# Six-axis arc-welding robot arm

**Who needs it, and why**
- Small fabrication shops that buy from a dealer's catalogue and weld frames, trailers and boxes.
- They lack welders and have no robot engineer. One arm must reach around a large frame and need little care.
- The controller cabinet and the welding source exist already and stand apart.

**Volume and cost**
- 400 arms a year
- Build cost under US$10,000, torch and wire feeder included

**Performance**
- Reach: 2,050 mm from the base axis to the wrist centre
- Payload: 10 kg, torch included, with its centre of mass up to 100 mm ahead of the tool face and 100 mm off its axis
- Travel: base ±150°, wrist bend ±120°, torch roll ±180°
- Speed: base, shoulder and elbow 160°/s; forearm roll and wrist bend 380°/s; torch roll 600°/s
- Repeatability: ±0.1 mm

**Size and handling**
- At most 260 kg
- Parked, it passes a doorway 850 mm wide and 1,900 mm high
- Lifted by truck forks of 120 × 50 mm

**Use**
- 350 A at 60 % duty, with spatter and grinding dust, 0 to 45 °C
- The torch lead must not snag inside boxes and frames
- Welding current must stay out of the arm's bearings
- A torch crash must stop the robot without breaking the arm
- Maintenance must not lose the axes' zero positions
- ISO 10218-1

**Must fit**
- Floor: four M16 anchors on a 280 mm square
- Tool face: ISO 9409-1-63-4-M6
- Wire spool: ISO 544 S 300
- Torch lead: 20 mm diameter
- Cabinet cable: heavy rectangular connector, size 32 B; servo supply 3 × 220 V

**Design reasoning**

## What 10 kg at 2,050 mm asks of each joint

The links are 160 mm from base axis to shoulder, 870 mm to the elbow, then 998 mm forward and 210 mm up to the wrist centre. Stretched out, that is 160 + 870 + √(998² + 210²) = 2,050 mm.

I estimate 40 kg for the lower arm, 35 kg for the elbow with its feeder and 20 kg for forearm and wrist. With the arm level, J2 holds about 210 N m of payload, 170 of lower arm, 300 of elbow and 320 of forearm: 1,000 N m. J3 holds about 275 N m.

At the wrist, the payload's centre lies √(235² + 100²) = 255 mm from J5. That gives 25 N m, plus about 2 N m for the wrist itself, which J4 must hold. J5 also bears the push of J6's mitre gears: with the load 100 mm to the side, that makes 98 N × (0.235 + 0.100) m = 33 N m, or 35 with the wrist.

## Where the torch lead runs decides the wrist

| Choice | Taken | Alternative | Why it loses |
|---|---|---|---|
| Torch lead | through J4 and J6 | outside the forearm | its loop snags inside frames |
| J5 and J6 motors | across the forearm, with belts | at the elbow, with nested shafts | long shafts and their bearings cost more than two belts |
| J6 drive | mitre gears from the J5 axis | motor in the wrist | a motor 40 mm square and 108 mm long would stand in the lead's way |
| Shoulder | 2 kW motor alone | smaller motor and balancer | 1,110 N m already holds 1,000; a balancer adds parts and cost |
| Lower arm | ductile iron | aluminium | saves about 25 kg, but bends 2.4 times as far at the same section |

The 20 mm lead passes a 44 mm guard tube in J4, a 41 mm slot in the wrist and a 36 mm sleeve in J6. Inside the forearm it lies in a loose spiral, which gives out length as J5 bends.

## Six drives from four motor sizes

Rated torque is motor torque times ratio, less 20 to 33 % of losses.

| Axis | Needed, N m | Motor, ratio | Rated / peak, N m | Speed |
|---|---|---|---|---|
| J1 | about 1,530 peak (170 kg m² × 9 rad/s²) | 2 kW, 137:1 | 980 / 2,450 | 190°/s |
| J2 | 1,000 | 2 kW, 145.6:1 | 1,110 / 3,060 | 180°/s |
| J3 | 275 | 1 kW, 141:1 | 355 / 1,020 | 190°/s |
| J4 | 27 | 200 W, 66:1 | 30 / 90 | 430°/s |
| J5 | 35 | 150 W, 80:1 | 29 / 56 | 430°/s |
| J6 | 10 | 150 W, 50:1 | 16 / 42 | 700°/s |

J2 is the tightest of the large motors: 30 rpm × 145.6 = 4,370 rpm, against 4,500. J1 to J3 use cycloidal reducers. J4 to J6 use strain-wave units, which are short; in J4 and J5 their crossed rollers also carry the next link.

The J6 reducer sits on the J5 axis, so bending the wrist also turns J6, and the controller cancels this. The motor's 6,000 rpm gives 6,000 / 50 = 120 rpm, or 720°/s, for roll and bend together.

## J4's bearing and J5's torque are the weak links

J4's crossed rollers carry the whole forearm. At rest they see 98 N × 1.08 m = 106 N m of payload and about 120 N m of forearm. I want J2 at 13 rad/s², which reaches full speed in 0.24 s. At full stretch that raises the moment to an estimated 800 N m, and the bearing is rated for 580. The next size of unit does not go into the 168 mm elbow barrel. The controller, so far set to 13 rad/s², must therefore limit this moment to 580 N m, which will hold J2 under about 8 rad/s² at full stretch with full load.

J5 sets a lower limit. Rated for 29 N m, it can't steadily hold its 35, so it needs a stronger motor and reducer before release. As drawn, its 56 N m peak, less 35 at rest, allows J2 only 21 / (10 × 2.125 × 0.335 + 0.4) = 2.8 rad/s² in the same pose, where 0.4 is the wrist's own share. With the forearm rolled by 90°, J5 feels J1 instead, and about 6.5 rad/s² is the limit there: (5.4 + 0.4) × 6.5 + √((2.3 × 6.5)² + 9.8²) = 56 N m, where the root is J6's share. The controller must limit J5's torque to 56 N m as well; at full stretch with full load, J2 then takes 2.8 / 2.8 = 1 s to reach 160°/s, and the buyer must say whether that will do.

## Links, stops and the floor

The lower arm is a hollow box with two covered hand holes, about 130 × 114 mm with 7 mm walls at its waist. J2's peak torque stresses it to roughly 30 MPa, so stiffness sets its size. The forearm narrows to a tube of 108 mm outside and 96 inside. Even 800 N m gives only 17 MPa there, so aluminium serves.

J1's stop is a 20 mm hardened pin under the turret, which meets a padded block on the base. At peak torque the force is 2,450 / 0.1482 = 16.5 kN. The pad's middle lies 31 mm below the pin's seat: 16,500 × 31 / 785 = 650 MPa, which steel at 38 HRC bears. After a run-on at full speed the pin may bend and is replaced. The stretched arm then brings ½ × 170 × 3.32² = 940 J, so pin, pad and block must be sized before release to stop it even while the pin bends. J2 and J3 stop on urethane sleeves over hardened pins, which must be sized for full speed too.

J2's peak torque, with the upright arm's inertia force of about 2.3 kN at 470 mm height, tips the base with 3,060 + 2,300 × 0.47 = 4,140 N m. Over 310 mm from the foot's edge to the far anchors, that is about 6.7 kN for each of two M16 anchors.

For lifting, the arm parks with J2 leaned back by 30° and J3 bent forward by 30°, which keeps the forearm level. With the lower arm upright, the centre of mass would lie about (135 × 30 + 75 × 160 + 20 × 920) / 230 = 150 mm ahead of J1, where 135 kg is base and turret, but the front fork brackets stand only 91 mm ahead. Leaning back moves it by (40 × 218 + 55 × 435) / 230 = 142 mm, to about 8 mm ahead of J1. The elbow sinks by 870 × (1 − cos 30°) = 117 mm.

## Making 400 a year

At this volume sand patterns pay back and die-casting tools do not. Faces to be milled get about 3 mm of stock, walls get draft, and bearing seats are bored afterwards.

| Pieces | Material | Process |
|---|---|---|
| Base | cast iron | sand cast, stress-relieved, milled |
| Turret, lower arm | ductile iron | sand cast, stress-relieved, milled |
| Elbow, forearm, wrist body, motor cap, tine covers | aluminium A356 | sand cast, milled |
| Fork, feeder and spool brackets, connector panel | mild steel S235 | laser-cut; bent where needed |
| Arm cover, conduit clamps, battery hatch | steel DC01 | laser-cut; clamps bent |
| J1 and J4 spur gears | 16MnCr5 | turned, hobbed, case-hardened |
| Stop block, pins, J6 spindle, bevel shaft | 42CrMo4 | milled or turned |
| Tool flange, guard tubes | C45 | turned, blackened |
| Forearm adapter | aluminium 7075-T6 | turned, drilled |
| Insulator, neck bush | phenolic laminate | turned |
| Wrist sleeve; cable socket | PTFE; brass | turned |
| Spool shells | ABS | thermoformed |

Motors, reducers, bearings, seals, belts, mitre gears, feeder, collision sensor and torch neck are bought. J1 and J2 use the same type of motor, and so do J5 and J6.

## Keeping current, grease and spatter apart

A laminate disc behind the torch, an insulating bush round the cable socket, the feeder's insulating foot and an insulating spool hub keep welding current out of the arm. The 350 A lead goes straight from the source to the feeder, outside the robot's harness.

Lip seals run on the J1 and J4 guard tubes, with O-rings at the fixed joints, so grease stays off the cables. The harness rises through J1 and follows the lower arm in a 28 mm conduit. It is clamped at both ends of the arm and plugs in at a box on the elbow. The conduit's free run across the elbow lets J3 turn; its life in bending is to be tested.

## Build and service

1. The J1 reducer goes into the turret, and the base is screwed to its carrier from below.
2. The stop, connector panel, J1 motor and J2 drive follow, then the lower arm, screwed through its window.
3. Elbow and forearm are built on the bench. Ten screws in outside pockets join the forearm to J4.
4. Conduit, feeder, spool and torch go on last.

The tine covers open the belts, which are tensioned by sliding the motor plates. A hatch on the base carries the encoders' back-up cell. A 0.22 F capacitor holds the count for an estimated eight minutes while the cell is changed.

## Check against the brief

Four changes called for here are not yet made: J1 to J3 stops sized for full speed, a J5 drive rated for 35 N m, the controller's limits on J4's moment and J5's torque, and a back-up at each encoder.

- **Reach:** met, 2,050 mm.
- **Payload:** missed at rest, since J5 must hold 35 N m and is rated for 29. J2's 1,000 of 1,110 N m and J4's 27 of 30 rest on estimated masses, which weighing must confirm. In motion at full stretch it is missed at 13 rad/s²: J5's peak torque holds J2 to about 2.8 rad/s², and J4's bearing to about 8.
- **Travel:** met by the joints: ±170°, ±135° and ±205°. The cables' life in twisting is to be tested.
- **Speed:** met for each axis alone: at least 180, 430 and 700°/s. Roll and bend together share 720°/s.
- **Repeatability:** to be tested.
- **Mass:** estimated at 230 kg; to be weighed.
- **Doorway:** met, 740 mm over the fork brackets and 1,692 − 117 = 1,575 mm high when parked; the model shows the arm upright, at 1,692 mm.
- **Truck forks:** they fit the windows of 136 × 56 mm. The parked arm's centre of mass lies between front and rear brackets, by an estimate; lifting is to be tested.
- **350 A, heat, dust and spatter:** to be tested.
- **Snagging:** the torch lead runs inside the arm, but how far it bulges from the open fork as the wrist bends is to be tested; the harness conduit still loops outside at turret and elbow.
- **Current kept out of bearings:** insulated at torch, feeder and spool; to be tested.
- **Crash:** the bought sensor gives way at 15 N m and opens the stop circuit; to be tested.
- **Zero positions:** missed when an encoder is unplugged, since that cuts it off from cell and capacitor; each needs a back-up of its own. Otherwise the cell and capacitor hold them, for a time to be tested. J1 to J4 and J6 also have zero notches, and J5 a pin hole.
- **ISO 10218-1:** missed as yet, since the hard stops of J1 to J3 aren't sized for full speed. Every motor has a brake. J4 to J6 rely on software limits; to be assessed.
- **Interfaces:** met for anchors, tool face, spool, torch lead, connector and supply.
- **Cost:** not costed. Sand castings, laser-cut brackets, shared motors and the missing balancer serve it.

design.py (build123d, millimetres) builds the pieces and their assembly, and ends with product, the parts list, where each made piece names the folder of its shop programs. Its other words: bodies: what moves as one, the first standing still; joins: how the copies of a body hold; joints: a tree, each at 0 in the pose drawn; holds_by: the pair that keeps a setting, or hand, or load; couples: gears, screws, belts and cables; cables: drawn only; order: each copy with the way it comes from, and how far; show: about six seconds of the product at work; stands: false if it is held, hung or bolted down; mounted: what a wall, door or bench holds; yearly: how many are made in a year; spec: the ratings, loads, sizes and flows of such a product; drives: what moves each axis; tools: tool points with their payload; tolerances: datums, sizes and fits that matter, by piece. Part 1 of 5:

FILE: design.py
"""Six-axis hollow-wrist arc-welding robot, 10 kg payload, 2050 mm reach, with feeder bracket, spool holder and torch."""

import functools
import math
from bisect import bisect
from collections import namedtuple
from itertools import accumulate

from build123d import *


# ---------------------------------------------------------------- drawing aids

X, Y, Z = Vector(1, 0, 0), Vector(0, 1, 0), Vector(0, 0, 1)
O = (0, 0)
CUT = Mode.SUBTRACT


def point(axis, h, spot=(0, 0)):
    """The point at h along an axis. A spot is (y, z) across X, (x, z) across Y and (x, y) across Z."""
    u, v = spot
    return Vector(h, u, v) if axis.X else Vector(u, h, v) if axis.Y else Vector(u, v, h)


def facing(origin, way):
    return Plane(origin, x_dir=Y if abs(way.X) > 0.9 else X, z_dir=way)


def across(axis, h):
    """The plane on which spots across that axis are drawn."""
    return facing(point(axis, h), -Y if axis.Y else axis)


def mount(way, h, spot=(0, 0), spin=0):
    """The place of a round piece whose own z points that way."""
    return facing(point(way, h, spot), way).location * Rot(0, 0, spin)


def polar(r, angle, about=(0, 0)):
    return about[0] + r * math.cos(math.radians(angle)), about[1] + r * math.sin(math.radians(angle))


def ring(pcd, count, first=0, about=(0, 0)):
    return [polar(pcd / 2, first + 360 * k / count, about) for k in range(count)]


def grid(us, vs, about=(0, 0)):
    return [(about[0] + u, about[1] + v) for u in us for v in vs]


def turn(points, angle, about=(0, 0)):
    """Spots turned about the origin, then moved."""
    c, s = polar(1, angle)
    return [(about[0] + p[0] * c - p[1] * s, about[1] + p[0] * s + p[1] * c, *p[2:]) for p in points]


def oblong(u0, u1, v0, v1, r=0):
    return [(u0, v0, -r), (u1, v0, -r), (u1, v1, -r), (u0, v1, -r)]


def corners(points):
    """A closed outline as (start, end, arc centre or None). A third number breaks that corner: over 0 a chamfer, under 0 a radius."""
    marks = []
    for k, p in enumerate(points):
        here, size = Vector(*p[:2]), p[2] if len(p) > 2 else 0
        back, ahead = ((Vector(*q[:2]) - here).normalized() for q in (points[k - 1], points[(k + 1) % len(points)]))
        half = math.radians(back.get_angle(ahead)) / 2
        leg = size if size >= 0 else -size / math.tan(half)
        marks.append((here + back * leg, here + ahead * leg, here + (back + ahead).normalized() * (-size / math.sin(half)) if size < 0 else None))
    steps = [step for mark, after in zip(marks, marks[1:] + marks[:1]) for step in (mark, (mark[1], after[0], None))]
    return [step for step in steps if (step[1] - step[0]).length > 1e-6]


def outline(points, plane=Plane.XY):
    """The face inside such an outline, on a plane."""
    edges = [Edge.make_line(a, b) if c is None else Edge.make_three_point_arc(a, c + ((a + b) / 2 - c).normalized() * (a - c).length, b) for a, b, c in corners(points)]
    face = Face(Wire(edges))
    return plane * (face if face.normal_at().Z > 0 else -face)


def prism(axis, h0, h1, points):
    return Solid.extrude(outline(points, across(axis, h0)), axis * (h1 - h0))


def wedge(axis, h0, h1, points, draft=1.5):
    """A cast pad, rib or pocket: its outline at h0, narrowing toward h1 by the draft."""
    inset, wound = abs(h1 - h0) * math.tan(math.radians(draft)), sum(p[0] * q[1] - p[1] * q[0] for p, q in zip(points, points[1:] + points[:1]))
    top = []
    for k, p in enumerate(points):
        back, ahead = ((Vector(*q[:2]) - Vector(*p[:2])).normalized() for q in (points[k - 1], points[(k + 1) % len(points)]))
        inward = math.copysign(1, wound * ahead.cross(back).Z)
        shift = (back + ahead) * (inward * inset / abs(ahead.cross(back).Z))
        top.append((p[0] + shift.X, p[1] + shift.Y, *p[2:]))
    return Solid.make_loft([outline(p, across(axis, h)).outer_wire() for p, h in ((points, h0), (top, h1))], ruled=True)


def ridged(axis, reach, points, draft=1.2):
    """A wedge each way from a parting at 0: what is cut to it has draft in both halves of the mould."""
    return wedge(axis, 0, reach, points, draft) + wedge(axis, 0, -reach, points, draft)


def half_section(profile):
    """The section (radius, height) of a round piece, to revolve about Z."""
    return outline(profile, Plane.XZ)


def turned(profile, axis=Z, spot=(0, 0)):
    return mount(axis, 0, spot) * Solid.revolve(half_section(profile), 360, Axis.Z)


def tube(outer, inner, low, high, edge=0):
    return [(inner / 2, low, edge * bool(inner)), (outer / 2, low, edge), (outer / 2, high, edge), (inner / 2, high, edge * bool(inner))]


def post(axis, h0, h1, spot, d, draft=2, edge=2):
    """A cast boss: d across at its top h1, widening toward h0."""
    return turned([(0, h0), (d / 2 + abs(h1 - h0) * math.tan(math.radians(draft)), h0), (d / 2, h1, -edge), (0, h1)], axis, spot)


def bent(points, t, r):
    """The section of a bent sheet: t thick to the left of the line through the points, with inside radius r."""
    ways = [(Vector(*b) - Vector(*a)).normalized() for a, b in zip(points, points[1:])]
    right, left = [], []
    for p, a, b in zip(points, ways[:1] + ways, ways + ways[-1:]):
        swing, shift = a.cross(b).Z, Z.cross(a + b) * (t / (1 + a.dot(b)))
        right.append((*p, 0 if abs(swing) < 1e-6 else -r - t * (swing > 0)))
        left.append((p[0] + shift.X, p[1] + shift.Y, 0 if abs(swing) < 1e-6 else -r - t * (swing < 0)))
    return right + left[::-1]


# A pattern of holes runs along an axis from its mouth to its end; head is a counterbore (diameter, depth).
Holes = namedtuple("Holes", "axis mouth end spots d kind through head pitch", defaults=("drill", True, None, 0))
# A milled face, pocket or seat is cut from top to floor, inside an outline or a circle of diameter d, round an island; edge is its lead-in chamfer.
Cut = namedtuple("Cut", "axis top floor points spot d island edge fit", defaults=(None, (0, 0), 0, 0, 0, False))
PITCH = {3: 0.5, 4: 0.7, 5: 0.8, 6: 1, 8: 1.25, 10: 1.5, 12: 1.75}
CLEAR = {3: 3.4, 4: 4.5, 5: 5.5, 6: 6.6, 8: 9, 10: 11, 12: 13.5, 16: 18}
COUNTERBORE = {3: 6.5, 4: 8, 5: 10, 6: 11, 8: 15, 10: 18, 12: 20}
POINT = math.tan(math.radians(20))  # a 140 degree drill point


def tapped(axis, mouth, end, spots, m, through=False, pitch=0):
    return Holes(axis, mouth, end, spots, m, "tap", through, None, pitch or PITCH[m])


def passing(axis, mouth, end, spots, m, sunk=0):
    return Holes(axis, mouth, end, spots, CLEAR[m], head=(COUNTERBORE[m], sunk) if sunk else None)


def reamed(axis, mouth, end, spots, d, through=False):
    return Holes(axis, mouth, end, spots, d, "ream", through)


def skim(axis, top, floor, spot, d, island=0):
    return Cut(axis, top, floor, None, spot, d, island)


def seat(axis, top, floor, spot, d, edge=0.5):
    """A finished bore, H7."""
    return Cut(axis, top, floor, None, spot, d, 0, edge, True)


def zero_notch(axis, face, floor, radii, angle, about=O):
    """One of the two radial notches, 4 wide, that line up when an axis is at zero."""
    return Cut(axis, face, floor, turn(oblong(*radii, -2, 2, 1.99), angle, about))


RECESS = {1.5: (1.15, 2), 2: (1.55, 2.7)}
Ring = namedtuple("Ring", "axis face way spot bore cord")  # its recess sinks from the face, that way along the axis


def ring_floor(o):
    return o.face + o.way * RECESS[o.cord][0]


def recess(o):
    return skim(o.axis, o.face, ring_floor(o), o.spot, o.bore + 2 * RECESS[o.cord][1])


def sealed_seat(name, o, floor, edge=0.3):
    """A bore for a spigot, with the recess for an O-ring at its mouth."""
    return {f"{name} O-ring recess": recess(o), f"{name} seat": seat(o.axis, ring_floor(o), floor, o.spot, o.bore, edge)}


def sealed_mouth(name, o):
    """The recess and lead-in of a seat that is bored from its other end."""
    return {f"{name} O-ring recess": recess(o), f"{name} seat mouth": Cut(o.axis, ring_floor(o), ring_floor(o) + o.way, None, o.spot, o.bore, 0, 0.3)}


def pilot(h):
    """Diameter and full depth of the drill that goes ahead of a tap or reamer."""
    depth = abs(h.end - h.mouth)
    if h.kind == "tap":
        return round(h.d - h.pitch + 0.01, 1), depth + (0 if h.through else 2 * h.pitch)
    return (h.d - 0.2, depth + (0 if h.through else 1)) if h.kind == "ream" else (h.d, depth)


def removed(f):
    """The solids that a cut or a pattern of holes takes away."""
    if isinstance(f, Cut):
        if f.points:
            return [prism(f.axis, f.top, f.floor, f.points)]
        lead = [(f.d / 2, f.top + math.copysign(f.edge, f.floor - f.top))] * bool(f.edge)
        return [turned([(f.island / 2, f.top), (f.d / 2 + f.edge, f.top), *lead, (f.d / 2, f.floor), (f.island / 2, f.floor)], f.axis, f.spot)]
    (core, deep), depth, way = pilot(f), abs(f.end - f.mouth), math.copysign(1, f.end - f.mouth)
    wall = [(f.head[0] / 2, 0), (f.head[0] / 2, f.head[1]), (f.d / 2, f.head[1])] if f.head else [(f.d / 2, 0)]
    wall += [(f.d / 2, depth)] + [(core / 2, depth), (core / 2, deep)] * (deep > depth)
    profile = [(r, f.mouth + way * s) for r, s in [(0, 0), *wall, (0, deep + (0 if f.through else core / 2 * POINT))]]
    return [turned(profile, f.axis, spot) for spot in f.spots]


def machine(*features):
    """Takes cuts and holes out of the piece that is being built."""
    for kind in (Cut, Holes):
        tools = [solid for f in features if isinstance(f, kind) for solid in removed(f)]
        if tools:
            add(tools, mode=CUT)


def threads(*patterns):
    return [{"male": False, "d": h.d, "pitch": h.pitch, "from": list(point(h.axis, h.mouth, s)), "to": list(point(h.axis, h.end, s))} for h in patterns for s in h.spots]


def seats(h, link=Location(), lift=0):
    """Where screws sit in a pattern of holes: on its counterbores, or lift above its mouths."""
    way = math.copysign(1, h.end - h.mouth)
    return [link * mount(h.axis * -way, h.mouth + way * ((h.head[1] if h.head else 0) - lift), spot) for spot in h.spots]


def toothed(module, teeth, backlash=0.12):
    """The face of a 20 degree involute wheel, with a tooth on +X."""
    pitch, rolled = module * teeth / 2, lambda a: math.tan(a) - a
    base, root, tip = pitch * math.cos(math.radians(20)), pitch - 1.25 * module, pitch + module
    low = max(base, root)
    half = lambda r: math.degrees((math.pi * module / 2 - backlash) / (2 * pitch) + rolled(math.radians(20)) - rolled(math.acos(base / max(r, base))))
    edges = []
    for k in range(teeth):
        at = 360 * k / teeth
        rise, fall = ([polar(r, at + s * half(r)) for r in (low, (low + tip) / 2, tip)] for s in (-1, 1))
        edges += [Edge.make_three_point_arc(*rise), Edge.make_three_point_arc(rise[2], polar(tip, at), fall[2]), Edge.make_three_point_arc(*fall[::-1])]
        edges += [Edge.make_line(polar(root, at + s * half(root)), flank[0]) for s, flank in ((-1, rise), (1, fall)) if low > root]
        edges.append(Edge.make_three_point_arc(polar(root, at + half(root)), polar(root, at + 180 / teeth), polar(root, at + 360 / teeth - half(root))))
    return Face(Wire(edges))


def section(x, y0, y1, z0, z1, n, mid, slope):
    """The outline across X at x: y0 to y1 wide at height mid, z0 to z1 high. n (above, below): 2 an ellipse, 6 nearly square. Both halves lean in from mid by slope, the draft."""
    y, half, edges = (y0 + y1) / 2, (y1 - y0) / 2, []
    for high, power in zip((z1 - mid, z0 - mid), n):
        lean = min(slope * abs(high), 0.6 * half)
        turns = [k * math.pi / 400 for k in range(401)]
        rise = [abs(math.sin(t)) ** (2 / power) if 0 < k < 400 else 0 for k, t in enumerate(turns)]
        fine = [(y + (half - lean * r) * math.copysign(abs(math.cos(t)) ** (2 / power), math.cos(t)), mid + high * r) for t, r in zip(turns, rise)]
        run = [0, *accumulate(math.dist(a, b) for a, b in zip(fine, fine[1:]))]
        spots = [(bisect(run, s := run[-1] * k / 14) - 1, s) for k in range(1, 14)]
        points = [fine[0], *([a + (b - a) * (s - run[i]) / (run[i + 1] - run[i]) for a, b in zip(fine[i], fine[i + 1])] for i, s in spots), fine[-1]]
        ways = [Vector(0, -lean, way * high).normalized() * (run[-1] / 14) for way in (1, -1)]
        edges.append(Edge.make_spline([Vector(x, *p) for p in points], ways, parameters=list(range(15)), scale=False))
    return Wire(edges)


def hub(row, depth, about):
    """Rows that close an end as a round hub about "y" or "z", whose axis lies in the given row."""
    x, y0, y1, z0, z1, n, mid = row
    y, out = (y0 + y1) / 2, []
    for f in (0.12, 0.2, 0.3, 0.4, 0.5, 0.6, 0.7, 0.8, 0.87, 0.93, 0.97, 0.99):
        off = math.sqrt(1 - f * f)
        up, down = ((1 - off ** p) ** (1 / p) for p in n)
        fy, up, down = (f, up, down) if about == "z" else (up, f, f)
        out.append((x + depth * off, y + (y0 - y) * fy, y + (y1 - y) * fy, mid + (z0 - mid) * down, mid + (z1 - mid) * up, tuple(2 + (p - 2) * f for p in n), mid))
    return out


def even(rows, count):
    """Rows at even steps, on curves that pass through the given ones and never overshoot them."""
    flat = [(*r[:5], *r[5], r[6]) for r in rows]
    steps = [math.hypot(b[0] - a[0], 2 * max(abs(v - u) for u, v in zip(a[1:5], b[1:5]))) for a, b in zip(flat, flat[1:])]
    rates = [[(v - u) / h for u, v in zip(a, b)] for a, b, h in zip(flat, flat[1:], steps)]
    slopes = [rates[0], *([2 * p * q / (p + q) if p * q > 0 else 0 for p, q in zip(a, b)] for a, b in zip(rates, rates[1:])), rates[-1]]
    out = []
    for i in range(count):
        s, k = i * sum(steps) / (count - 1), 0
        while k < len(steps) - 1 and s > steps[k]:
            s, k = s - steps[k], k + 1
        t, h = s / steps[k], steps[k]
        r = [(1 + 2 * t) * (1 - t) ** 2 * a + t * (1 - t) ** 2 * h * p + t * t * (3 - 2 * t) * b + t * t * (t - 1) * h * q for a, b, p, q in zip(flat[k], flat[k + 1], slopes[k], slopes[k + 1])]
        out.append((*r[:5], (r[5], r[6]), r[7]))
    return out


def body(rows, wall=0, start=None, end=None, draft=1.5, count=40, at=Plane.XY):
    """A smooth solid along X through rows (x, y0, y1, z0, z1, n, mid). start, end: (radius, "y" or "z") adds a hub beyond that row. With wall: the room inside."""
    slope = lambda k, i: (rows[min(k + 1, len(rows) - 1)][i] - rows[max(k - 1, 0)][i]) / (rows[min(k + 1, len(rows) - 1)][0] - rows[max(k - 1, 0)][0])
    laid = [(r[0], *(r[i] + wall * math.hypot(1, slope(k, i)) * (1 if i % 2 else -1) for i in range(1, 5)), r[5] if isinstance(r[5], tuple) else (r[5], r[5]), r[6]) for k, r in enumerate(rows)]
    laid = (hub(laid[0], wall - start[0], start[1]) if start else []) + laid + (hub(laid[-1], end[0] - wall, end[1])[::-1] if end else [])
    return Solid.make_loft([at * section(*r, math.tan(math.radians(draft))) for r in even(laid, count)])


UPRIGHT = Plane((0, 0, 0), x_dir=Z, z_dir=Y)  # rows that rise along z: (z, x0, x1, y0, y1, n, parting y)

# ---------------------------------------------------------------- axes

SHOULDER_X, SHOULDER_Z = 160, 470  # J2 from J1 and from the floor
ARM_LENGTH = 870  # J2 to J3
ELBOW_RISE = 210  # J3 to the forearm's axis
FOREARM_LENGTH = 998  # J3 to the wrist centre
FLANGE_X = 135  # wrist centre to the tool flange

ARM = Pos(SHOULDER_X, 0, SHOULDER_Z)  # the lower arm's origin lies on J2
ELBOW = ARM * Pos(0, 0, ARM_LENGTH)  # the elbow's on J3
WRIST = ELBOW * Pos(FOREARM_LENGTH, 0, ELBOW_RISE)  # forearm, wrist and torch start from the wrist centre
STOCK = 3  # on cast faces that are machined
SLIP = 0.04  # a spigot's clearance in its H7 seat
SHAFT_GRIP, RING_PLAY = 0.01, 0.03  # a bearing's inner ring is pressed on its k5 shaft first; its outer ring then slides into its seat, with retaining compound
THIN, SHEET, PLATE, STOUT, HEAVY = 1.9, 3.04, 4.76, 6.35, 9.53  # stock sheet

# ---------------------------------------------------------------- bought drives

# Servo motors: flange face at z = 0, shaft toward +Z. Each has a 24 V spring brake, an absolute encoder and a thermal protector in its winding.
Servo = namedtuple("Servo", "name frame flange_t spigot spigot_h pcd m shaft shaft_l key stator_l brake_l encoder_d encoder_l grams")
MOTOR_130 = Servo("AC servo motor 130 frame 220 V 2 kW 9.55 N m, up to 4500 rpm, shaft seal, brake 24 V, absolute encoder, thermal protector", 130, 12, 110, 5, 145, 8, 22, 55, 6, 168, 53, 110, 54, (6300, 2700, 1700, 500))
MOTOR_80 = Servo("AC servo motor 80 frame 220 V 1 kW 3.18 N m, up to 5000 rpm, shaft seal, brake 24 V, absolute encoder, thermal protector", 80, 8, 70, 3, 90, 6, 19, 35, 6, 92, 32, 66, 24, (1900, 750, 600, 150))
MOTOR_60 = Servo("AC servo motor 60 frame 220 V 200 W 0.64 N m, up to 6000 rpm, shaft seal, brake 24 V, absolute encoder, thermal protector", 60, 7, 50, 3, 70, 5, 14, 30, 5, 52, 28, 52, 20, (650, 250, 350, 100))
MOTOR_40 = Servo("AC servo motor 40 frame 220 V 150 W 0.48 N m, up to 6000 rpm, brake 24 V, absolute encoder, thermal protector", 40, 5, 30, 2.5, 46, 3, 8, 25, 3, 62, 27, 36, 19, (400, 130, 190, 60))

# Reducers: the case's mounting face at z = 0, the output toward +Z, the pilot toward -Z.
Reducer = namedtuple("Reducer", "name ratio flange flange_t pcd bolts m pilot pilot_h nose nose_h out out_h race bore out_spots out_m out_depth dowel dowel_spot grams")
J1 = Reducer("hollow cycloidal reducer 100C, 36.75:1, 980 N m", 36.75, 270, 61, 246, 12, 10, 216, 8, 226, 64, 184, 83, 10, 60, ring(140, 9), 12, 22, 10, (-70, 0), (8500, 9000, 1400, 900))
J2 = Reducer("cycloidal reducer 125N, 145.61:1, 1225 N m", 145.61, 222, 15, 204, 16, 8, 190, 38, 186, 26, 160, 33, 8, 24,
             [polar(60, sector + step) for sector in (85, 205, 325) for step in (-28, 0, 28)], 12, 24, 10, polar(36, 85), (3000, 9600, 1350, 430))
J3 = Reducer("cycloidal reducer 42N, 141:1, 412 N m", 141, 158, 14, 144, 16, 6, 132, 26, 128, 30, 106, 37, 7, 20,
             [polar(35, sector + step) for sector in (30, 150, 270) for step in (-24, 24)], 10, 19, 8, polar(44, 270), (1550, 4100, 650, 300))
# J4's own bearing carries the forearm. The controller limits J2 and J3 to 13 rad/s2; with the full payload, J2 at that limit takes the bearing past its rated moment
J4 = Reducer("large-bore strain wave reducer size 32, 30:1, 54 N m, crossed rollers for 580 N m of moment", 30, 142, 14, 130, 12, 5, 112, 12, 120, 22, 94, 30, 10, 55, ring(82, 8, 22.5), 6, 11, 5, (41, 0), (880, 1150, 410, 560))
J5 = Reducer("strain wave reducer size 17, 80:1, 29 N m", 80, 87, 9, 79, 8, 3, 0, 0, 72.5, 8, 58, 22, 5, 0, [polar(21, a) for a in range(60, 301, 48)], 4, 9, 4, (21, 0), (170, 400, 55, 90))
J6 = J5._replace(name="strain wave reducer size 17, 50:1, 21 N m, 44 N m peak, up to 7300 rpm", ratio=50, out_h=18, out_spots=ring(27, 6, 30), out_m=5, out_depth=8, dowel_spot=(17.5, 0), grams=(170, 300, 55, 90))
TINE_UNITS, J6_HUB_D = (J5, J6), 44  # these two face each other on the J5 axis, with their flanges behind the mounting face; the J6 output ends in a hub


def case_spots(unit, about=O):
    return ring(unit.pcd, unit.bolts, 15 if unit is J1 else 0, about)


def motor_spots(motor, about=O):
    return ring(motor.pcd, 4, 45, about)


# ---------------------------------------------------------------- base

FOOT, FOOT_T, FOOT_WAIST, FOOT_PAD = 170, 25, 146, 102  # half widths: over the corner pads, between them, to a pad's start
ANCHORS = grid((-140, 140), (-140, 140))  # M16 anchors
BASE_TOP, BASE_DECK, BASE_WALL = 142, 120, 11
BASE_R_LOW, BASE_R_TOP = 143, 117
BOX_BACK, BOX_HALF = -190, 82  # the connector box
BOX_WINDOW = oblong(-65, 65, 22, BASE_DECK - STOCK, 8)
FORK_PAD_Y, FORK_PAD_HALF, FORK_PAD_TOP = 150, 60, 108
FORK_BOLTS = grid((-36, 36), (34, 78))
PANEL_BOLTS = grid((-72, 72), (16, 73, 130))
CONNECTOR_SPOT, CONNECTOR_BOLTS = (0, 80), grid((-32.5, 32.5), (-55, 55))  # a bulkhead housing of size 32 B
HATCH_SPOT, HATCH_FACE, HATCH_BOLTS = (-152, 80), -80, grid((-29, 29), (-38, 38))  # the battery hatch, on the box's side
DOG_ANGLE = -12  # the J1 stop dog on the turret
STOP_ANGLE, STOP_BOLTS, STOP_DOWELS = DOG_ANGLE + 180, [(-154, -20), (-154, 3), (-152, 56)], grid((-176,), (-10, 62))
J1_TUBE_D, J1_TUBE_BOLTS = 56, ring(72, 4, 45)
J1_FACE = 221 - J1.out_h
BASE_PLUG = (16, 127)  # the J1 grease outlet
BASE_PLUG_Y = -116
J1_OUTLET = (BASE_PLUG[0], -83)  # where the grease comes down through the carrier
INNER_EARTH, OUTER_EARTH = (-51, 0), (-172, -62)  # for the connector's earth lead and the site's
RINGS = {"J1 tube": Ring(Z, BASE_DECK, 1, O, J1_TUBE_D, 2), "J1 carrier": Ring(Z, J1_FACE, -1, O, 65, 2), "J1 outlet": Ring(Z, J1_FACE, -1, J1_OUTLET, 6, 1.5)}
BASE_MACHINING = {
    "underside": Cut(Z, -STOCK - 1, 0, oblong(BOX_BACK - 40, FOOT + 30, -FOOT - 30, FOOT + 30)),
    "deck underside": skim(Z, BASE_DECK - STOCK - 1, BASE_DECK, O, 168),
    "pry slot": Cut(Z, 0, 5, oblong(FOOT_WAIST - 12, FOOT + 10, -23, 23, 10)),
    "top": Cut(Z, BASE_TOP + 2 * STOCK, BASE_TOP, oblong(BOX_BACK - 40, 150, -150, 150)),
    "carrier seat": seat(Z, BASE_TOP, J1_FACE, O, J1.out, 1),
    "carrier O-ring recess": recess(RINGS["J1 carrier"]),
    "outlet O-ring recess": recess(RINGS["J1 outlet"]),
    "tube seat": seat(Z, ring_floor(RINGS["J1 carrier"]), BASE_DECK - 1, O, J1_TUBE_D, 0),
    **sealed_mouth("tube", RINGS["J1 tube"]),
    "connector face": Cut(X, BOX_BACK - 10, BOX_BACK, oblong(-BOX_HALF - 30, BOX_HALF + 30, -26, BASE_TOP + 26)),
    **{f"fork pad {k}": Cut(Y, s * (FORK_PAD_Y + 8), s * FORK_PAD_Y, oblong(-90, 90, -26, FORK_PAD_TOP + 26, 10)) for k, s in ((1, -1), (2, 1))},
    **{f"anchor seat {k + 1}": skim(Z, FOOT_T + 1, FOOT_T - 2, spot, 36) for k, spot in enumerate(ANCHORS)},
    "plug seat": skim(Y, BASE_PLUG_Y - 12, BASE_PLUG_Y, BASE_PLUG, 20),
    "hatch face": Cut(Y, HATCH_FACE - 14, HATCH_FACE, turn(oblong(-52, 38, -54.5, 76, 10), 0, HATCH_SPOT)),
    "hatch window": Cut(Y, HATCH_FACE, -64, turn(oblong(-22.5, 22.5, -49.5, 49.5, 10), 0, HATCH_SPOT)),
    "anchor holes": passing(Z, FOOT_T - 2, 0, ANCHORS, 16),
    "floor dowels": reamed(Z, 0, FOOT_T, [(-112, -152), (112, 152)], 12, True),
    "carrier holes": passing(Z, BASE_DECK, J1_FACE, J1.out_spots, J1.out_m),
    "carrier dowel": reamed(Z, J1_FACE, J1_FACE - 11, [J1.dowel_spot], J1.dowel),
    "tube threads": tapped(Z, BASE_DECK, BASE_DECK + 12, J1_TUBE_BOLTS, 4),
    "stop threads": tapped(Z, BASE_TOP, BASE_DECK - STOCK - 2, STOP_BOLTS, 10, True),
    "panel threads": tapped(X, BOX_BACK, BOX_BACK + 14, PANEL_BOLTS, 5),
    "stop dowels": reamed(Z, BASE_TOP, BASE_TOP - 13, STOP_DOWELS, 10),
    "hatch threads": tapped(Y, HATCH_FACE, HATCH_FACE + 8, turn(HATCH_BOLTS, 0, HATCH_SPOT), 4),
    **{f"fork threads {k}": tapped(Y, s * FORK_PAD_Y, s * (FORK_PAD_Y - 18), FORK_BOLTS, 10) for k, s in ((1, -1), (2, 1))},
    "plug thread": tapped(Y, BASE_PLUG_Y, BASE_PLUG_Y + 10, [BASE_PLUG], 10),
    "grease way": Holes(Y, BASE_PLUG_Y, -78, [BASE_PLUG], 5, through=False),
    "grease outlet": Holes(Z, J1_FACE, BASE_PLUG[1] - 1, [J1_OUTLET], 5, through=False),
    "inner earth thread": tapped(Z, BASE_DECK, BASE_DECK + 11, [INNER_EARTH], 5),
    "outer earth thread": tapped(Z, BASE_TOP, BASE_TOP - 11, [OUTER_EARTH], 5),
}


@functools.cache
def base_skin():
    quarter = [(FOOT_WAIST, FOOT_PAD - 8, -8), (FOOT, FOOT_PAD, -8), (FOOT, FOOT, -22), (FOOT_PAD, FOOT, -8), (FOOT_PAD - 4, FOOT_WAIST, -8)]
    half = quarter + [(-x, y, r) for x, y, r in quarter[::-1]]
    with BuildPart() as skin:
        add(wedge(Z, -STOCK, FOOT_T, half + [(x, -y, r) for x, y, r in half[::-1]]))
        revolve(half_section([(0, FOOT_T - 1), (BASE_R_LOW, FOOT_T - 1), (BASE_R_TOP, BASE_TOP + STOCK), (0, BASE_TOP + STOCK)]), Axis.Z)
        add(wedge(Z, -STOCK, BASE_TOP + STOCK, oblong(BOX_BACK - 6, -40, -BOX_HALF - 3, BOX_HALF + 3, 6), 1.2))
        add(wedge(Z, -STOCK, FORK_PAD_TOP, oblong(-FORK_PAD_HALF - 3, FORK_PAD_HALF + 3, -FORK_PAD_Y - 5, FORK_PAD_Y + 5, 6), 1.2))
    return skin.part


@functools.cache
def base_room():
    """The hollow under the deck and the tunnel to the connector, with their core prints."""
    with BuildPart() as room:
        revolve(half_section([(0, -30), (BASE_R_LOW - BASE_WALL - 3, -30), (BASE_R_LOW - BASE_WALL, -STOCK), (BASE_R_LOW - BASE_WALL - 1, FOOT_T), (BASE_R_TOP - BASE_WALL + 5, BASE_DECK - STOCK, -8),
                              (J1_TUBE_D / 2 - STOCK, BASE_DECK - STOCK), (J1_TUBE_D / 2 - STOCK - 2, BASE_TOP + 25), (0, BASE_TOP + 25)]), Axis.Z)
        add(prism(X, BOX_BACK - 40, -60, BOX_WINDOW))
    return room.part


def make_base():
    with BuildPart() as base:
        add(base_skin())
        add(base_room(), mode=CUT)
        machine(*BASE_MACHINING.values())
    return base.part


# ---------------------------------------------------------------- turret

TURRET_LOW, TURRET_RIM, TURRET_FLOOR, TURRET_R = J1_FACE + J1.out_h, 298, 274, 139
DRUM_R, DRUM_NEAR, DRUM_FAR, DRUM_BACK = 112, -112, 7, -17  # the shoulder drum; its far wall begins at DRUM_BACK
CHEEK_BACK = -8  # the inside of the cheek's far wall
J2_SPOT = (SHOULDER_X, SHOULDER_Z)
J1_MODULE, J1_TEETH, J1_PINION_TEETH = 2, 82, 22
J1_MOTOR_SPOT, J1_MOTOR_Z = (0, J1_MODULE * (J1_TEETH + J1_PINION_TEETH) / 2), 300
J1_PAD_HALF, J1_PAD_END, J1_PAD_LOW = 68, 180, 258
J1_CEILING, J1_BEARING = 258, (70, 90, 10)  # the gear chamber's roof and the 6814 bearing in it
J1_SEAL, J1_SEAL_Z = (J1_TUBE_D, 68, 7), J1_CEILING + J1_BEARING[2] + 3
CENTRE_BOSS_D, CENTRE_BOSS_TOP = 76, 312
DOG_SPOT, DOG_D, DOG_SEAT = polar(150, DOG_ANGLE), 20, TURRET_LOW + 34
J2_LUGS = (193, 268)  # the J2 stops, in degrees from +X toward +Z
SPOOL_BOLTS = grid((-34, 0, 34), (279,))
DRUM_PLUG = polar(78, 90, J2_SPOT)  # the J2 grease inlet
J1_INLET, J1_INLET_Z = (-96, 20), 296
LEAD_BRACKET_XS, LEAD_BRACKET_BOLTS, LEAD_SEAT_Z = (-90, 90), (48, 66), 296  # the J1 and J2 leads are held on the turret, beside the J1 motor
J2_MARK, J3_MARK = 101, 236  # the zero notches lie between two case screws, in degrees from +X toward +Z
RINGS |= {"J1 case": Ring(Z, TURRET_LOW, 1, O, J1.pilot, 2), "J1 motor": Ring(Z, J1_MOTOR_Z, -1, J1_MOTOR_SPOT, MOTOR_130.spigot, 2),
          "J2 case": Ring(Y, DRUM_NEAR, 1, J2_SPOT, J2.pilot, 1.5), "J2 motor": Ring(Y, DRUM_FAR, -1, J2_SPOT, MOTOR_130.spigot, 2)}
TURRET_MACHINING = {
    "underside": skim(Z, TURRET_LOW - STOCK - 6, TURRET_LOW, O, 360, 160),
    **sealed_seat("J1 case", RINGS["J1 case"], TURRET_LOW + J1.pilot_h + 1),
    "bearing seat": seat(Z, J1_CEILING, J1_CEILING + J1_BEARING[2], O, J1_BEARING[1] + RING_PLAY),
    "bearing relief": skim(Z, J1_CEILING + J1_BEARING[2], J1_SEAL_Z, O, 83),
    "dog seat": seat(Z, TURRET_LOW, DOG_SEAT, DOG_SPOT, DOG_D),
    "J1 motor face": Cut(Z, J1_MOTOR_Z + 8, J1_MOTOR_Z, oblong(-112, 112, CENTRE_BOSS_D / 2 + 0.5, J1_PAD_END + 20, 10)),
    **sealed_seat("J1 motor", RINGS["J1 motor"], J1_MOTOR_Z - 7),
    "J1 inlet seat": skim(Z, J1_MOTOR_Z + 3, J1_INLET_Z, J1_INLET, 18),
    **{f"lead bracket seat {k + 1}": Cut(Z, J1_MOTOR_Z, LEAD_SEAT_Z, oblong(x - 23.5, x + 23.5, CENTRE_BOSS_D / 2 + 0.5, 100, 10)) for k, x in enumerate(LEAD_BRACKET_XS)},
    "pinion room": skim(Z, J1_MOTOR_Z - 7, 234, J1_MOTOR_SPOT, 53),
    "seal seat": seat(Z, J1_SEAL_Z, J1_SEAL_Z + J1_SEAL[2], O, J1_SEAL[1]),
    "J2 case face": skim(Y, DRUM_NEAR - STOCK - 1, DRUM_NEAR, J2_SPOT, 2 * DRUM_R + 2, 170),
    **sealed_seat("J2 case", RINGS["J2 case"], DRUM_NEAR + J2.pilot_h + 2),
    "J2 motor face": skim(Y, DRUM_FAR + STOCK + 1, DRUM_FAR, J2_SPOT, 190, 90),
    "J2 motor seat": seat(Y, DRUM_BACK - 1, DRUM_FAR + 1, J2_SPOT, MOTOR_130.spigot, 0),
    **sealed_mouth("J2 motor", RINGS["J2 motor"]),
    "spool face": Cut(Y, J1_PAD_END + 2 * STOCK, J1_PAD_END, oblong(-100, 100, J1_PAD_LOW - 26, J1_MOTOR_Z + 26)),
    "J1 zero notch": zero_notch(Z, TURRET_LOW, TURRET_LOW + 3, (TURRET_R - 7, TURRET_R + 6), STOP_ANGLE),
    "J2 zero notch": zero_notch(Y, DRUM_NEAR, DRUM_NEAR + 3, (DRUM_R - 5, DRUM_R + 7), J2_MARK, J2_SPOT),
    "J1 case threads": tapped(Z, TURRET_LOW, TURRET_LOW + 21, case_spots(J1), J1.m),
    "dog thread": tapped(Z, DOG_SEAT, DOG_SEAT + 19, [DOG_SPOT], 10),
    "J1 inlet thread": tapped(Z, J1_INLET_Z, J1_INLET_Z - 11, [J1_INLET], 10),
    "J1 grease way": Holes(Z, J1_INLET_Z - 11, 242, [J1_INLET], 6),
    "J1 motor threads": tapped(Z, J1_MOTOR_Z, J1_MOTOR_Z - 15, motor_spots(MOTOR_130, J1_MOTOR_SPOT), 8),
    "lead bracket threads": tapped(Z, LEAD_SEAT_Z, LEAD_SEAT_Z - 11, grid(LEAD_BRACKET_XS, LEAD_BRACKET_BOLTS), 6),
    "J2 case threads": tapped(Y, DRUM_NEAR, DRUM_NEAR + 17, case_spots(J2, J2_SPOT), J2.m),
    "J2 motor threads": tapped(Y, DRUM_FAR, DRUM_FAR - 15, motor_spots(MOTOR_130, J2_SPOT), 8),
    "spool threads": tapped(Y, J1_PAD_END, J1_PAD_END - 17, SPOOL_BOLTS, 8),
    "drum plug thread": tapped(Y, DRUM_FAR, DRUM_BACK, [DRUM_PLUG], 10, True),
}


def cheek_outline(y, r, heel, chin):
    """The turret's cheek seen from the side: a straight back, round the drum, and down the chin to the bowl."""
    back, nose = polar(r, 149, J2_SPOT), polar(r, 0, J2_SPOT)
    with BuildLine() as line:
        Line(heel, back)
        ThreePointArc(back, polar(r, 75, J2_SPOT), nose)
        Spline(nose, *chin, tangents=[(0, -1), (-1, -0.4)])
        Line(chin[-1], heel)
    return across(Y, y) * Wire(line.edges())


@functools.cache
def turret_skin():
    x, y = DOG_SPOT
    with BuildPart() as skin:
        revolve(half_section([(0, TURRET_LOW - 8), (TURRET_R, TURRET_LOW - 8), (TURRET_R, 255, -80), (121, TURRET_RIM + 4), (0, TURRET_RIM + 4)]), Axis.Z)
        add(prism(Z, TURRET_LOW - 8, 290, [(100, y - 20), (x + 16, y - 18, -15), (x + 18, 0, -6), (125, 30)]) & ridged(Y, 60, oblong(0, 200, 200, 285)))
        add(ridged(Y, 150, oblong(-200, 200, TURRET_LOW - 5.5, TURRET_RIM + 2)), mode=Mode.INTERSECT)
        add(Solid.make_loft([cheek_outline(DRUM_NEAR + 2, DRUM_R + 1, (-82, 288), [(228, 343), (168, 284), (40, 246)]), cheek_outline(0, DRUM_R + 4, (-103, 262), [(238, 343), (180, 274), (100, 238)]),
                             cheek_outline(DRUM_FAR - 2, DRUM_R + 2, (-100, 263), [(236, 344), (179, 276), (100, 240)])], ruled=True))
        add(post(Y, DRUM_NEAR + 4, DRUM_NEAR - STOCK, J2_SPOT, 2 * DRUM_R - 1, 2, 0))
        add(post(Y, 0, DRUM_FAR + STOCK, J2_SPOT, 180, 10, 0))
        add(wedge(Y, 0, J1_PAD_END + STOCK, oblong(-J1_PAD_HALF - 4, J1_PAD_HALF + 4, J1_PAD_LOW - 4, J1_MOTOR_Z + 6, 5), 1.2))
    return skin.part


@functools.cache
def turret_pocket():
    """The open cheek under the drum, the basin round J1 and the arch between them."""
    with BuildPart() as pocket:
        add(prism(Y, CHEEK_BACK, -160, [(-60, TURRET_RIM - 1.5), (176, TURRET_RIM - 1.5, -130), (241, 398), J2_SPOT, (62, 500)]))
        add(turned(tube(2 * DRUM_R + 1, 0, -200, 10), Y, J2_SPOT), mode=CUT)
        add(prism(Y, DRUM_FAR + 24, CHEEK_BACK - 8, [(-38, TURRET_RIM - 10, -18), (42, TURRET_RIM - 10, -18), (42, 392, -18), (-8, 392, -18), (-38, 342, -18)]))
        with BuildPart():
            revolve(half_section([(0, TURRET_FLOOR), (106, TURRET_FLOOR, -8), (109, TURRET_RIM + 6), (0, TURRET_RIM + 6)]), Axis.Z)
            add(prism(Y, CHEEK_BACK, -160, [(-72, TURRET_FLOOR - 5), (130, TURRET_FLOOR - 5), (130, TURRET_RIM + 9), (-48, TURRET_RIM + 9)]), mode=Mode.INTERSECT)
        add(turned([(0, TURRET_LOW), (60, TURRET_LOW), (60, TURRET_FLOOR), (52, 285), (CENTRE_BOSS_D / 2, 287, -4), (CENTRE_BOSS_D / 2, CENTRE_BOSS_TOP), (0, CENTRE_BOSS_TOP)]), mode=CUT)
        add(turret_lugs(), mode=CUT)
    return pocket.part


def turret_lugs():
    lugs = [wedge(Y, CHEEK_BACK + 2, -134, turn([(DRUM_R - 6, -14), (150, -16, -5), (150, 16, -5), (DRUM_R - 6, 14)], angle, J2_SPOT), 1) for angle in J2_LUGS]
    return [lug - turned(tube(2 * DRUM_R + 4, 0, -140, DRUM_NEAR + 3), Y, J2_SPOT) for lug in lugs]


@functools.cache
def turret_solid():
    """The turret before its two grease chambers are cored."""
    with BuildPart() as turret:
        add(turret_skin())
        add(turned(tube(CENTRE_BOSS_D, 0, TURRET_FLOOR, CENTRE_BOSS_TOP)))
        add(turret_lugs())
        add(turret_pocket(), mode=CUT)
    return turret.part


def turret_rooms():
    """The J1 and J2 grease chambers, with their core prints."""
    j1, j2 = J1.pilot / 2 - STOCK, J2.pilot / 2 - STOCK
    return [turned([(0, TURRET_LOW - 25), (j1, TURRET_LOW - 25), (j1, 240, -8), (90, J1_CEILING, -5), (38, J1_CEILING), (38, J1_SEAL_Z - STOCK), (30.5, J1_SEAL_Z - STOCK), (30.5, CENTRE_BOSS_TOP + 12), (0, CENTRE_BOSS_TOP + 12)])
            + turned([(0, 238), (23, 238), (23, 266), (50, 266, -6), (50, J1_MOTOR_Z - 12, -6), (0, J1_MOTOR_Z - 12)], Z, J1_MOTOR_SPOT),
            turned([(0, DRUM_NEAR - 35), (j2 - 1, DRUM_NEAR - 35), (j2, DRUM_NEAR - STOCK), (j2 - 2, DRUM_BACK, -5), (50, DRUM_BACK), (49, DRUM_FAR + 30), (0, DRUM_FAR + 30)], Y, J2_SPOT)]


def make_turret():
    with BuildPart() as turret:
        add(turret_solid())
        add(turret_rooms(), mode=CUT)
        machine(*TURRET_MACHINING.values())
    return turret.part


# ---------------------------------------------------------------- lower arm

ARM_INNER, ARM_PARTING, ARM_WALL = -143, -204, 7
ARM_ROWS = [(z, x0, x1, outer, ARM_INNER, n, ARM_PARTING) for z, x0, x1, outer, n in [
    (0, -103, 104, -272, (2.6, 4)), (70, -108, 89, -270, (3, 4.2)), (170, -121, 46, -262, (3.8, 4.6)), (250, -128, 24, -258, (4, 5)), (335, -131, 15, -257, (4, 5)), (415, -129, 10, -257, (4, 5)),
    (495, -125, 9, -257, (4, 5)), (575, -117, 13, -257, (4, 5)), (660, -103, 22, -256, (4, 5)), (740, -90, 36, -250, (3.8, 4.6)), (810, -79, 58, -240, (3, 4)), (ARM_LENGTH, -73, 75, -232, (2.4, 3.4))]]
ARM_ENDS = dict(start=(104, "z"), end=(77, "z"), count=44, at=UPRIGHT)
ARM_SEAT, ARM_FLOOR = -140, -170  # the faces toward the two reducers; the floors of the two windows
ARM_HUB_FACE = DRUM_NEAR - J2.out_h
J3_SPOT = (0, ARM_LENGTH)
# Each end: its axis, reducer, neck diameter, window (two circles), boss top, ribs, clamp (spot, lean, seat), bumper and zero notch
ArmEnd = namedtuple("ArmEnd", "spot unit neck window boss ribs clamp lean clamp_y bumper mark")
ARM_HUBS = [ArmEnd(O, J2, 180, (79, (-32, 118), 37), -206, (25, 145, 265), (-30, 98), -20, -217, (28, 132), J2_MARK),
            ArmEnd(J3_SPOT, J3, 124, (47, (-28, 775), 33), -196, (90, 210, 330), (-22, 800), 4, -206, (31, 777), J3_MARK)]
CLAMP_SPAN = 48
PIN_D, PIN_SEAT, PIN_BOSS_D = 20, 28, 30  # each bumper's pin stands in a bored seat, which takes the blow
ARM_EARTH, ARM_EARTH_Y = polar(36, 325), ARM_FLOOR - 3  # no motor is screwed to this link, so it has an earth lead of its own
COVER_FACE, COVER_HALF = -258, 38
COVER_LINE = [(-54, 215), (-77, 445), (-42, 680)]  # the middle of the long cover: its ends and the corner of its bow
COVER_ENDS = [(-55, 228), (-44, 667)]
COVER_BOLTS = [spot for middle in COVER_ENDS for spot in grid((-29, 29), (0,), middle)]
COVER_BOSS, COVER_BOSS_H = 12, 13  # inside the wall, behind each cover screw
HAND_HOLE_PLACES = [(3, (-61, 335)), (-6, (-56, 560))]  # lean and middle
HAND_HOLES = [turn(oblong(-22, 22, -75, 75, 18), lean, spot) for lean, spot in HAND_HOLE_PLACES]


def cover_outline(grow=0):
    (x0, z0), (x1, z1), (x2, z2), half = *COVER_LINE, COVER_HALF + grow
    return [(x0 - half, z0 - grow, -4), (x0 + half, z0 - grow, -4), (x1 + half, z1, -1700), (x2 + half, z2 + grow, -4), (x2 - half, z2 + grow, -4), (x1 - half, z1, -1700)]


def clamp_spots(end):
    return turn([(-CLAMP_SPAN / 2, 0), (CLAMP_SPAN / 2, 0)], end.lean, end.clamp)


ARM_MACHINING = {"cover face": Cut(Y, COVER_FACE - STOCK, COVER_FACE, cover_outline(14)), "cover threads": tapped(Y, COVER_FACE, COVER_FACE + 8, COVER_BOLTS, 4),
                 "earth seat": skim(Y, ARM_EARTH_Y - STOCK - 1, ARM_EARTH_Y, ARM_EARTH, 17), "earth thread": tapped(Y, ARM_EARTH_Y, ARM_EARTH_Y + 11, [ARM_EARTH], 5)}
for name, end in zip(("J2", "J3"), ARM_HUBS):
    RINGS[f"{name} carrier"] = Ring(Y, ARM_HUB_FACE, -1, end.spot, 40, 2)  # inside the screws, so that no grease reaches their holes
    ARM_MACHINING |= {
        f"{name} face": skim(Y, ARM_SEAT + STOCK + 1, ARM_SEAT, end.spot, end.neck + 8),
        f"{name} carrier seat": seat(Y, ARM_SEAT, ARM_HUB_FACE, end.spot, end.unit.out, 1),
        f"{name} O-ring recess": recess(RINGS[f"{name} carrier"]),
        f"{name} bumper face": skim(Y, ARM_SEAT + STOCK + 1, ARM_SEAT, end.bumper, PIN_BOSS_D + 10),
        f"{name} bumper seat": seat(Y, ARM_SEAT, ARM_SEAT - PIN_SEAT, end.bumper, PIN_D),
        f"{name} zero notch": zero_notch(Y, ARM_SEAT, ARM_INNER - 2, (end.unit.flange / 2 + 2, end.unit.flange / 2 + 16), end.mark, end.spot),
        f"{name} plug seat": skim(Y, end.boss - 1, end.boss + 5, end.spot, 17),
        **{f"{name} clamp seat {k + 1}": skim(Y, end.clamp_y - STOCK - 1, end.clamp_y, spot, 22) for k, spot in enumerate(clamp_spots(end))},
        f"{name} carrier holes": passing(Y, ARM_FLOOR, ARM_HUB_FACE, turn(end.unit.out_spots, 0, end.spot), end.unit.out_m, 11),
        f"{name} dowel": reamed(Y, ARM_HUB_FACE, ARM_HUB_FACE - 11, turn([end.unit.dowel_spot], 0, end.spot), end.unit.dowel),
        f"{name} plug thread": tapped(Y, end.boss + 5, end.boss + 15, [end.spot], 10),
        f"{name} grease way": Holes(Y, ARM_HUB_FACE, end.boss + 15, [end.spot], 6),
        f"{name} clamp threads": tapped(Y, end.clamp_y, end.clamp_y + 12, clamp_spots(end), 5),
        f"{name} bumper thread": tapped(Y, ARM_SEAT - PIN_SEAT, ARM_SEAT - PIN_SEAT - 13, [end.bumper], 8)}


def egg(big, big_r, small, small_r, plane):
    a, b = Vector(*big), Vector(*small)
    way, lean = math.degrees(math.atan2((b - a).Y, (b - a).X)), math.degrees(math.acos((big_r - small_r) / (b - a).length))
    p, q = [polar(big_r, way + t, big) for t in (lean, 180, -lean)], [polar(small_r, way + t, small) for t in (-lean, 0, lean)]
    return plane * Wire([Edge.make_three_point_arc(*p), Edge.make_line(p[2], q[0]), Edge.make_three_point_arc(*q), Edge.make_line(q[2], p[0])])


def arm_windows():
    """The two egg-shaped windows and the hand holes, with their core prints."""
    return [Solid.make_loft([egg(end.spot, end.window[0] - less, end.window[1], end.window[2] - less, across(Y, y)) for y, less in ((ARM_PARTING - 9, -1), (-295, 1.5))], ruled=True)
            for end in ARM_HUBS] + [wedge(Y, -235, -285, hole, 2) for hole in HAND_HOLES]


@functools.cache
def arm_skin():
    with BuildPart() as skin:
        add(body(ARM_ROWS, **ARM_ENDS))
        add([post(Y, ARM_PARTING + 12, ARM_SEAT + STOCK, end.spot, end.neck, 5, 0) for end in ARM_HUBS])
        add([post(Y, ARM_PARTING, ARM_SEAT + STOCK, end.bumper, PIN_BOSS_D, 1.2, 0) for end in ARM_HUBS])
        add(wedge(Y, -240, COVER_FACE - 2.5, cover_outline(1), 2))
        add([post(Y, ARM_SEAT + STOCK + 1, ARM_HUB_FACE - 7, end.spot, 26, 10) for end in ARM_HUBS], mode=CUT)  # grease recesses
    return skin.part


@functools.cache
def arm_room():
    with BuildPart() as room:
        add(body(ARM_ROWS, ARM_WALL, **ARM_ENDS))
        add(arm_windows())
        add([wedge(Y, COVER_FACE - 1, COVER_FACE + COVER_BOSS_H, turn(oblong(*(-COVER_BOSS / 2, COVER_BOSS / 2) * 2), 0, spot), 3) for spot in COVER_BOLTS], mode=CUT)
        for end in ARM_HUBS:
            reach = end.neck / 2 + 30
            add(post(Y, ARM_SEAT, ARM_FLOOR, end.spot, end.neck - 4, 30, 0), mode=CUT)
            add(post(Y, ARM_SEAT, end.boss, end.spot, 32 if end.unit is J2 else 28), mode=CUT)
            add([wedge(Y, ARM_FLOOR + 2, end.boss + 4, turn(oblong(8, reach, -5, 5), angle, end.spot), 2) for angle in end.ribs], mode=CUT)
            add([post(Y, ARM_SEAT, end.clamp_y - 2, spot, 16, 1.5, 0) for spot in clamp_spots(end)], mode=CUT)
            add(wedge(Y, ARM_SEAT, end.clamp_y + 0.5, turn(oblong(-CLAMP_SPAN / 2, CLAMP_SPAN / 2, -6, 6), end.lean, end.clamp)), mode=CUT)
            add(post(Y, ARM_SEAT, ARM_SEAT - PIN_SEAT - 23, end.bumper, PIN_BOSS_D + 2), mode=CUT)
        add(post(Y, ARM_FLOOR + 2, ARM_EARTH_Y - STOCK, ARM_EARTH, 12, 5, 0), mode=CUT)
    return room.part


def make_lower_arm():
    with BuildPart() as arm:
        add(arm_skin())
        add(arm_room(), mode=CUT)
        machine(*ARM_MACHINING.values())
    return arm.part


# ---------------------------------------------------------------- elbow

BARREL_R, BARREL_BACK, BARREL_FRONT = 84, -6, 194
ELBOW_DRUM_R, ELBOW_NEAR, ELBOW_FAR = 78, ARM_HUB_FACE + J3.out_h, 10
NECK_ROWS = [(z, x0, x1, -104, far, (n, 10), 0) for z, x0, x1, far, n in [(-12, -62, 72, 7, 7), (50, -50, 102, 9, 7), (100, -10, 136, 30, 6), (140, 0, 168, 46, 5), (172, 4, 184, 60, 4.5), (200, 8, 186, 68, 4)]]
NECK_RECESS_Y, NECK_RECESS = -82, [(-90, -30), (48, -30), (148, 160, -8), (148, 215), (-90, 215)]
JUNCTION = (10, 153, 166, 244)  # the box on the elbow's side: x0, x1, z0, z1
JUNCTION_FACE, JUNCTION_FLOOR, JUNCTION_RIM = -120, -84, 10
LID_BOLTS = grid((17, 80, 146), (172, 238))
ELBOW_LUGS = (30, 85)  # the J3 stops, in degrees from +X toward +Z
TOP_BOSSES, BOSS_TOP = grid((50, 129), (-42, 42)), ELBOW_RISE + BARREL_R + 1
STAY_X, STAY_Y, STAY_BOLTS = -88, (-88, -22), [(-48, -2), (-48, 34)]
J4_SPOT = (0, ELBOW_RISE)

J4_MODULE, J4_TEETH, J4_PINION_TEETH, J4_MOTOR_ANGLE = 1.5, 66, 30, 240
J4_MOTOR_SPOT = polar(J4_MODULE * (J4_TEETH + J4_PINION_TEETH) / 2, J4_MOTOR_ANGLE, J4_SPOT)
BULKHEAD, J4_FACE = (103, 112), 150  # the wall that carries the J4 motor; the face for the J4 reducer
J4_TUBE_D, J4_SEAL, J4_MARK = 52, (52, 62, 5), (BARREL_R - 3, BARREL_R + 8)
REAR_BOLTS = [polar(69, a, J4_SPOT) for a in (-30, 30, 90, 150)] + grid((-39.5,), (10,), J4_MOTOR_SPOT) + grid((-20, 26), (-39.5,), J4_MOTOR_SPOT)
HOLDER_X, HOLDER_D = 114, 32  # where the conduit enters the box
GLANDS = [(-102, 194), (-102, 221)]
SOCKET, SOCKET_FACE, SOCKET_BOLTS = (42, 62, 183, 229), JUNCTION_FLOOR + 2, grid((102, 132), (223,))  # the harness socket in the box: x0, x1, z0, z1
CAP_BOLTS, J3_LEAD = ring(134, 4, 45), oblong(-10, 10, 41, 53, 5)  # the slot passes the J3 plugs
J3_INLET = (0, -78)  # under the drum
RINGS |= {"J3 case": Ring(Y, ELBOW_NEAR, 1, O, J3.pilot, 1.5), "J3 motor": Ring(Y, ELBOW_FAR, -1, O, MOTOR_80.spigot, 1.5),
          "J4 case": Ring(X, J4_FACE, -1, J4_SPOT, J4.pilot, 2), "J4 motor": Ring(X, BULKHEAD[0], 1, J4_MOTOR_SPOT, MOTOR_60.spigot, 1.5)}
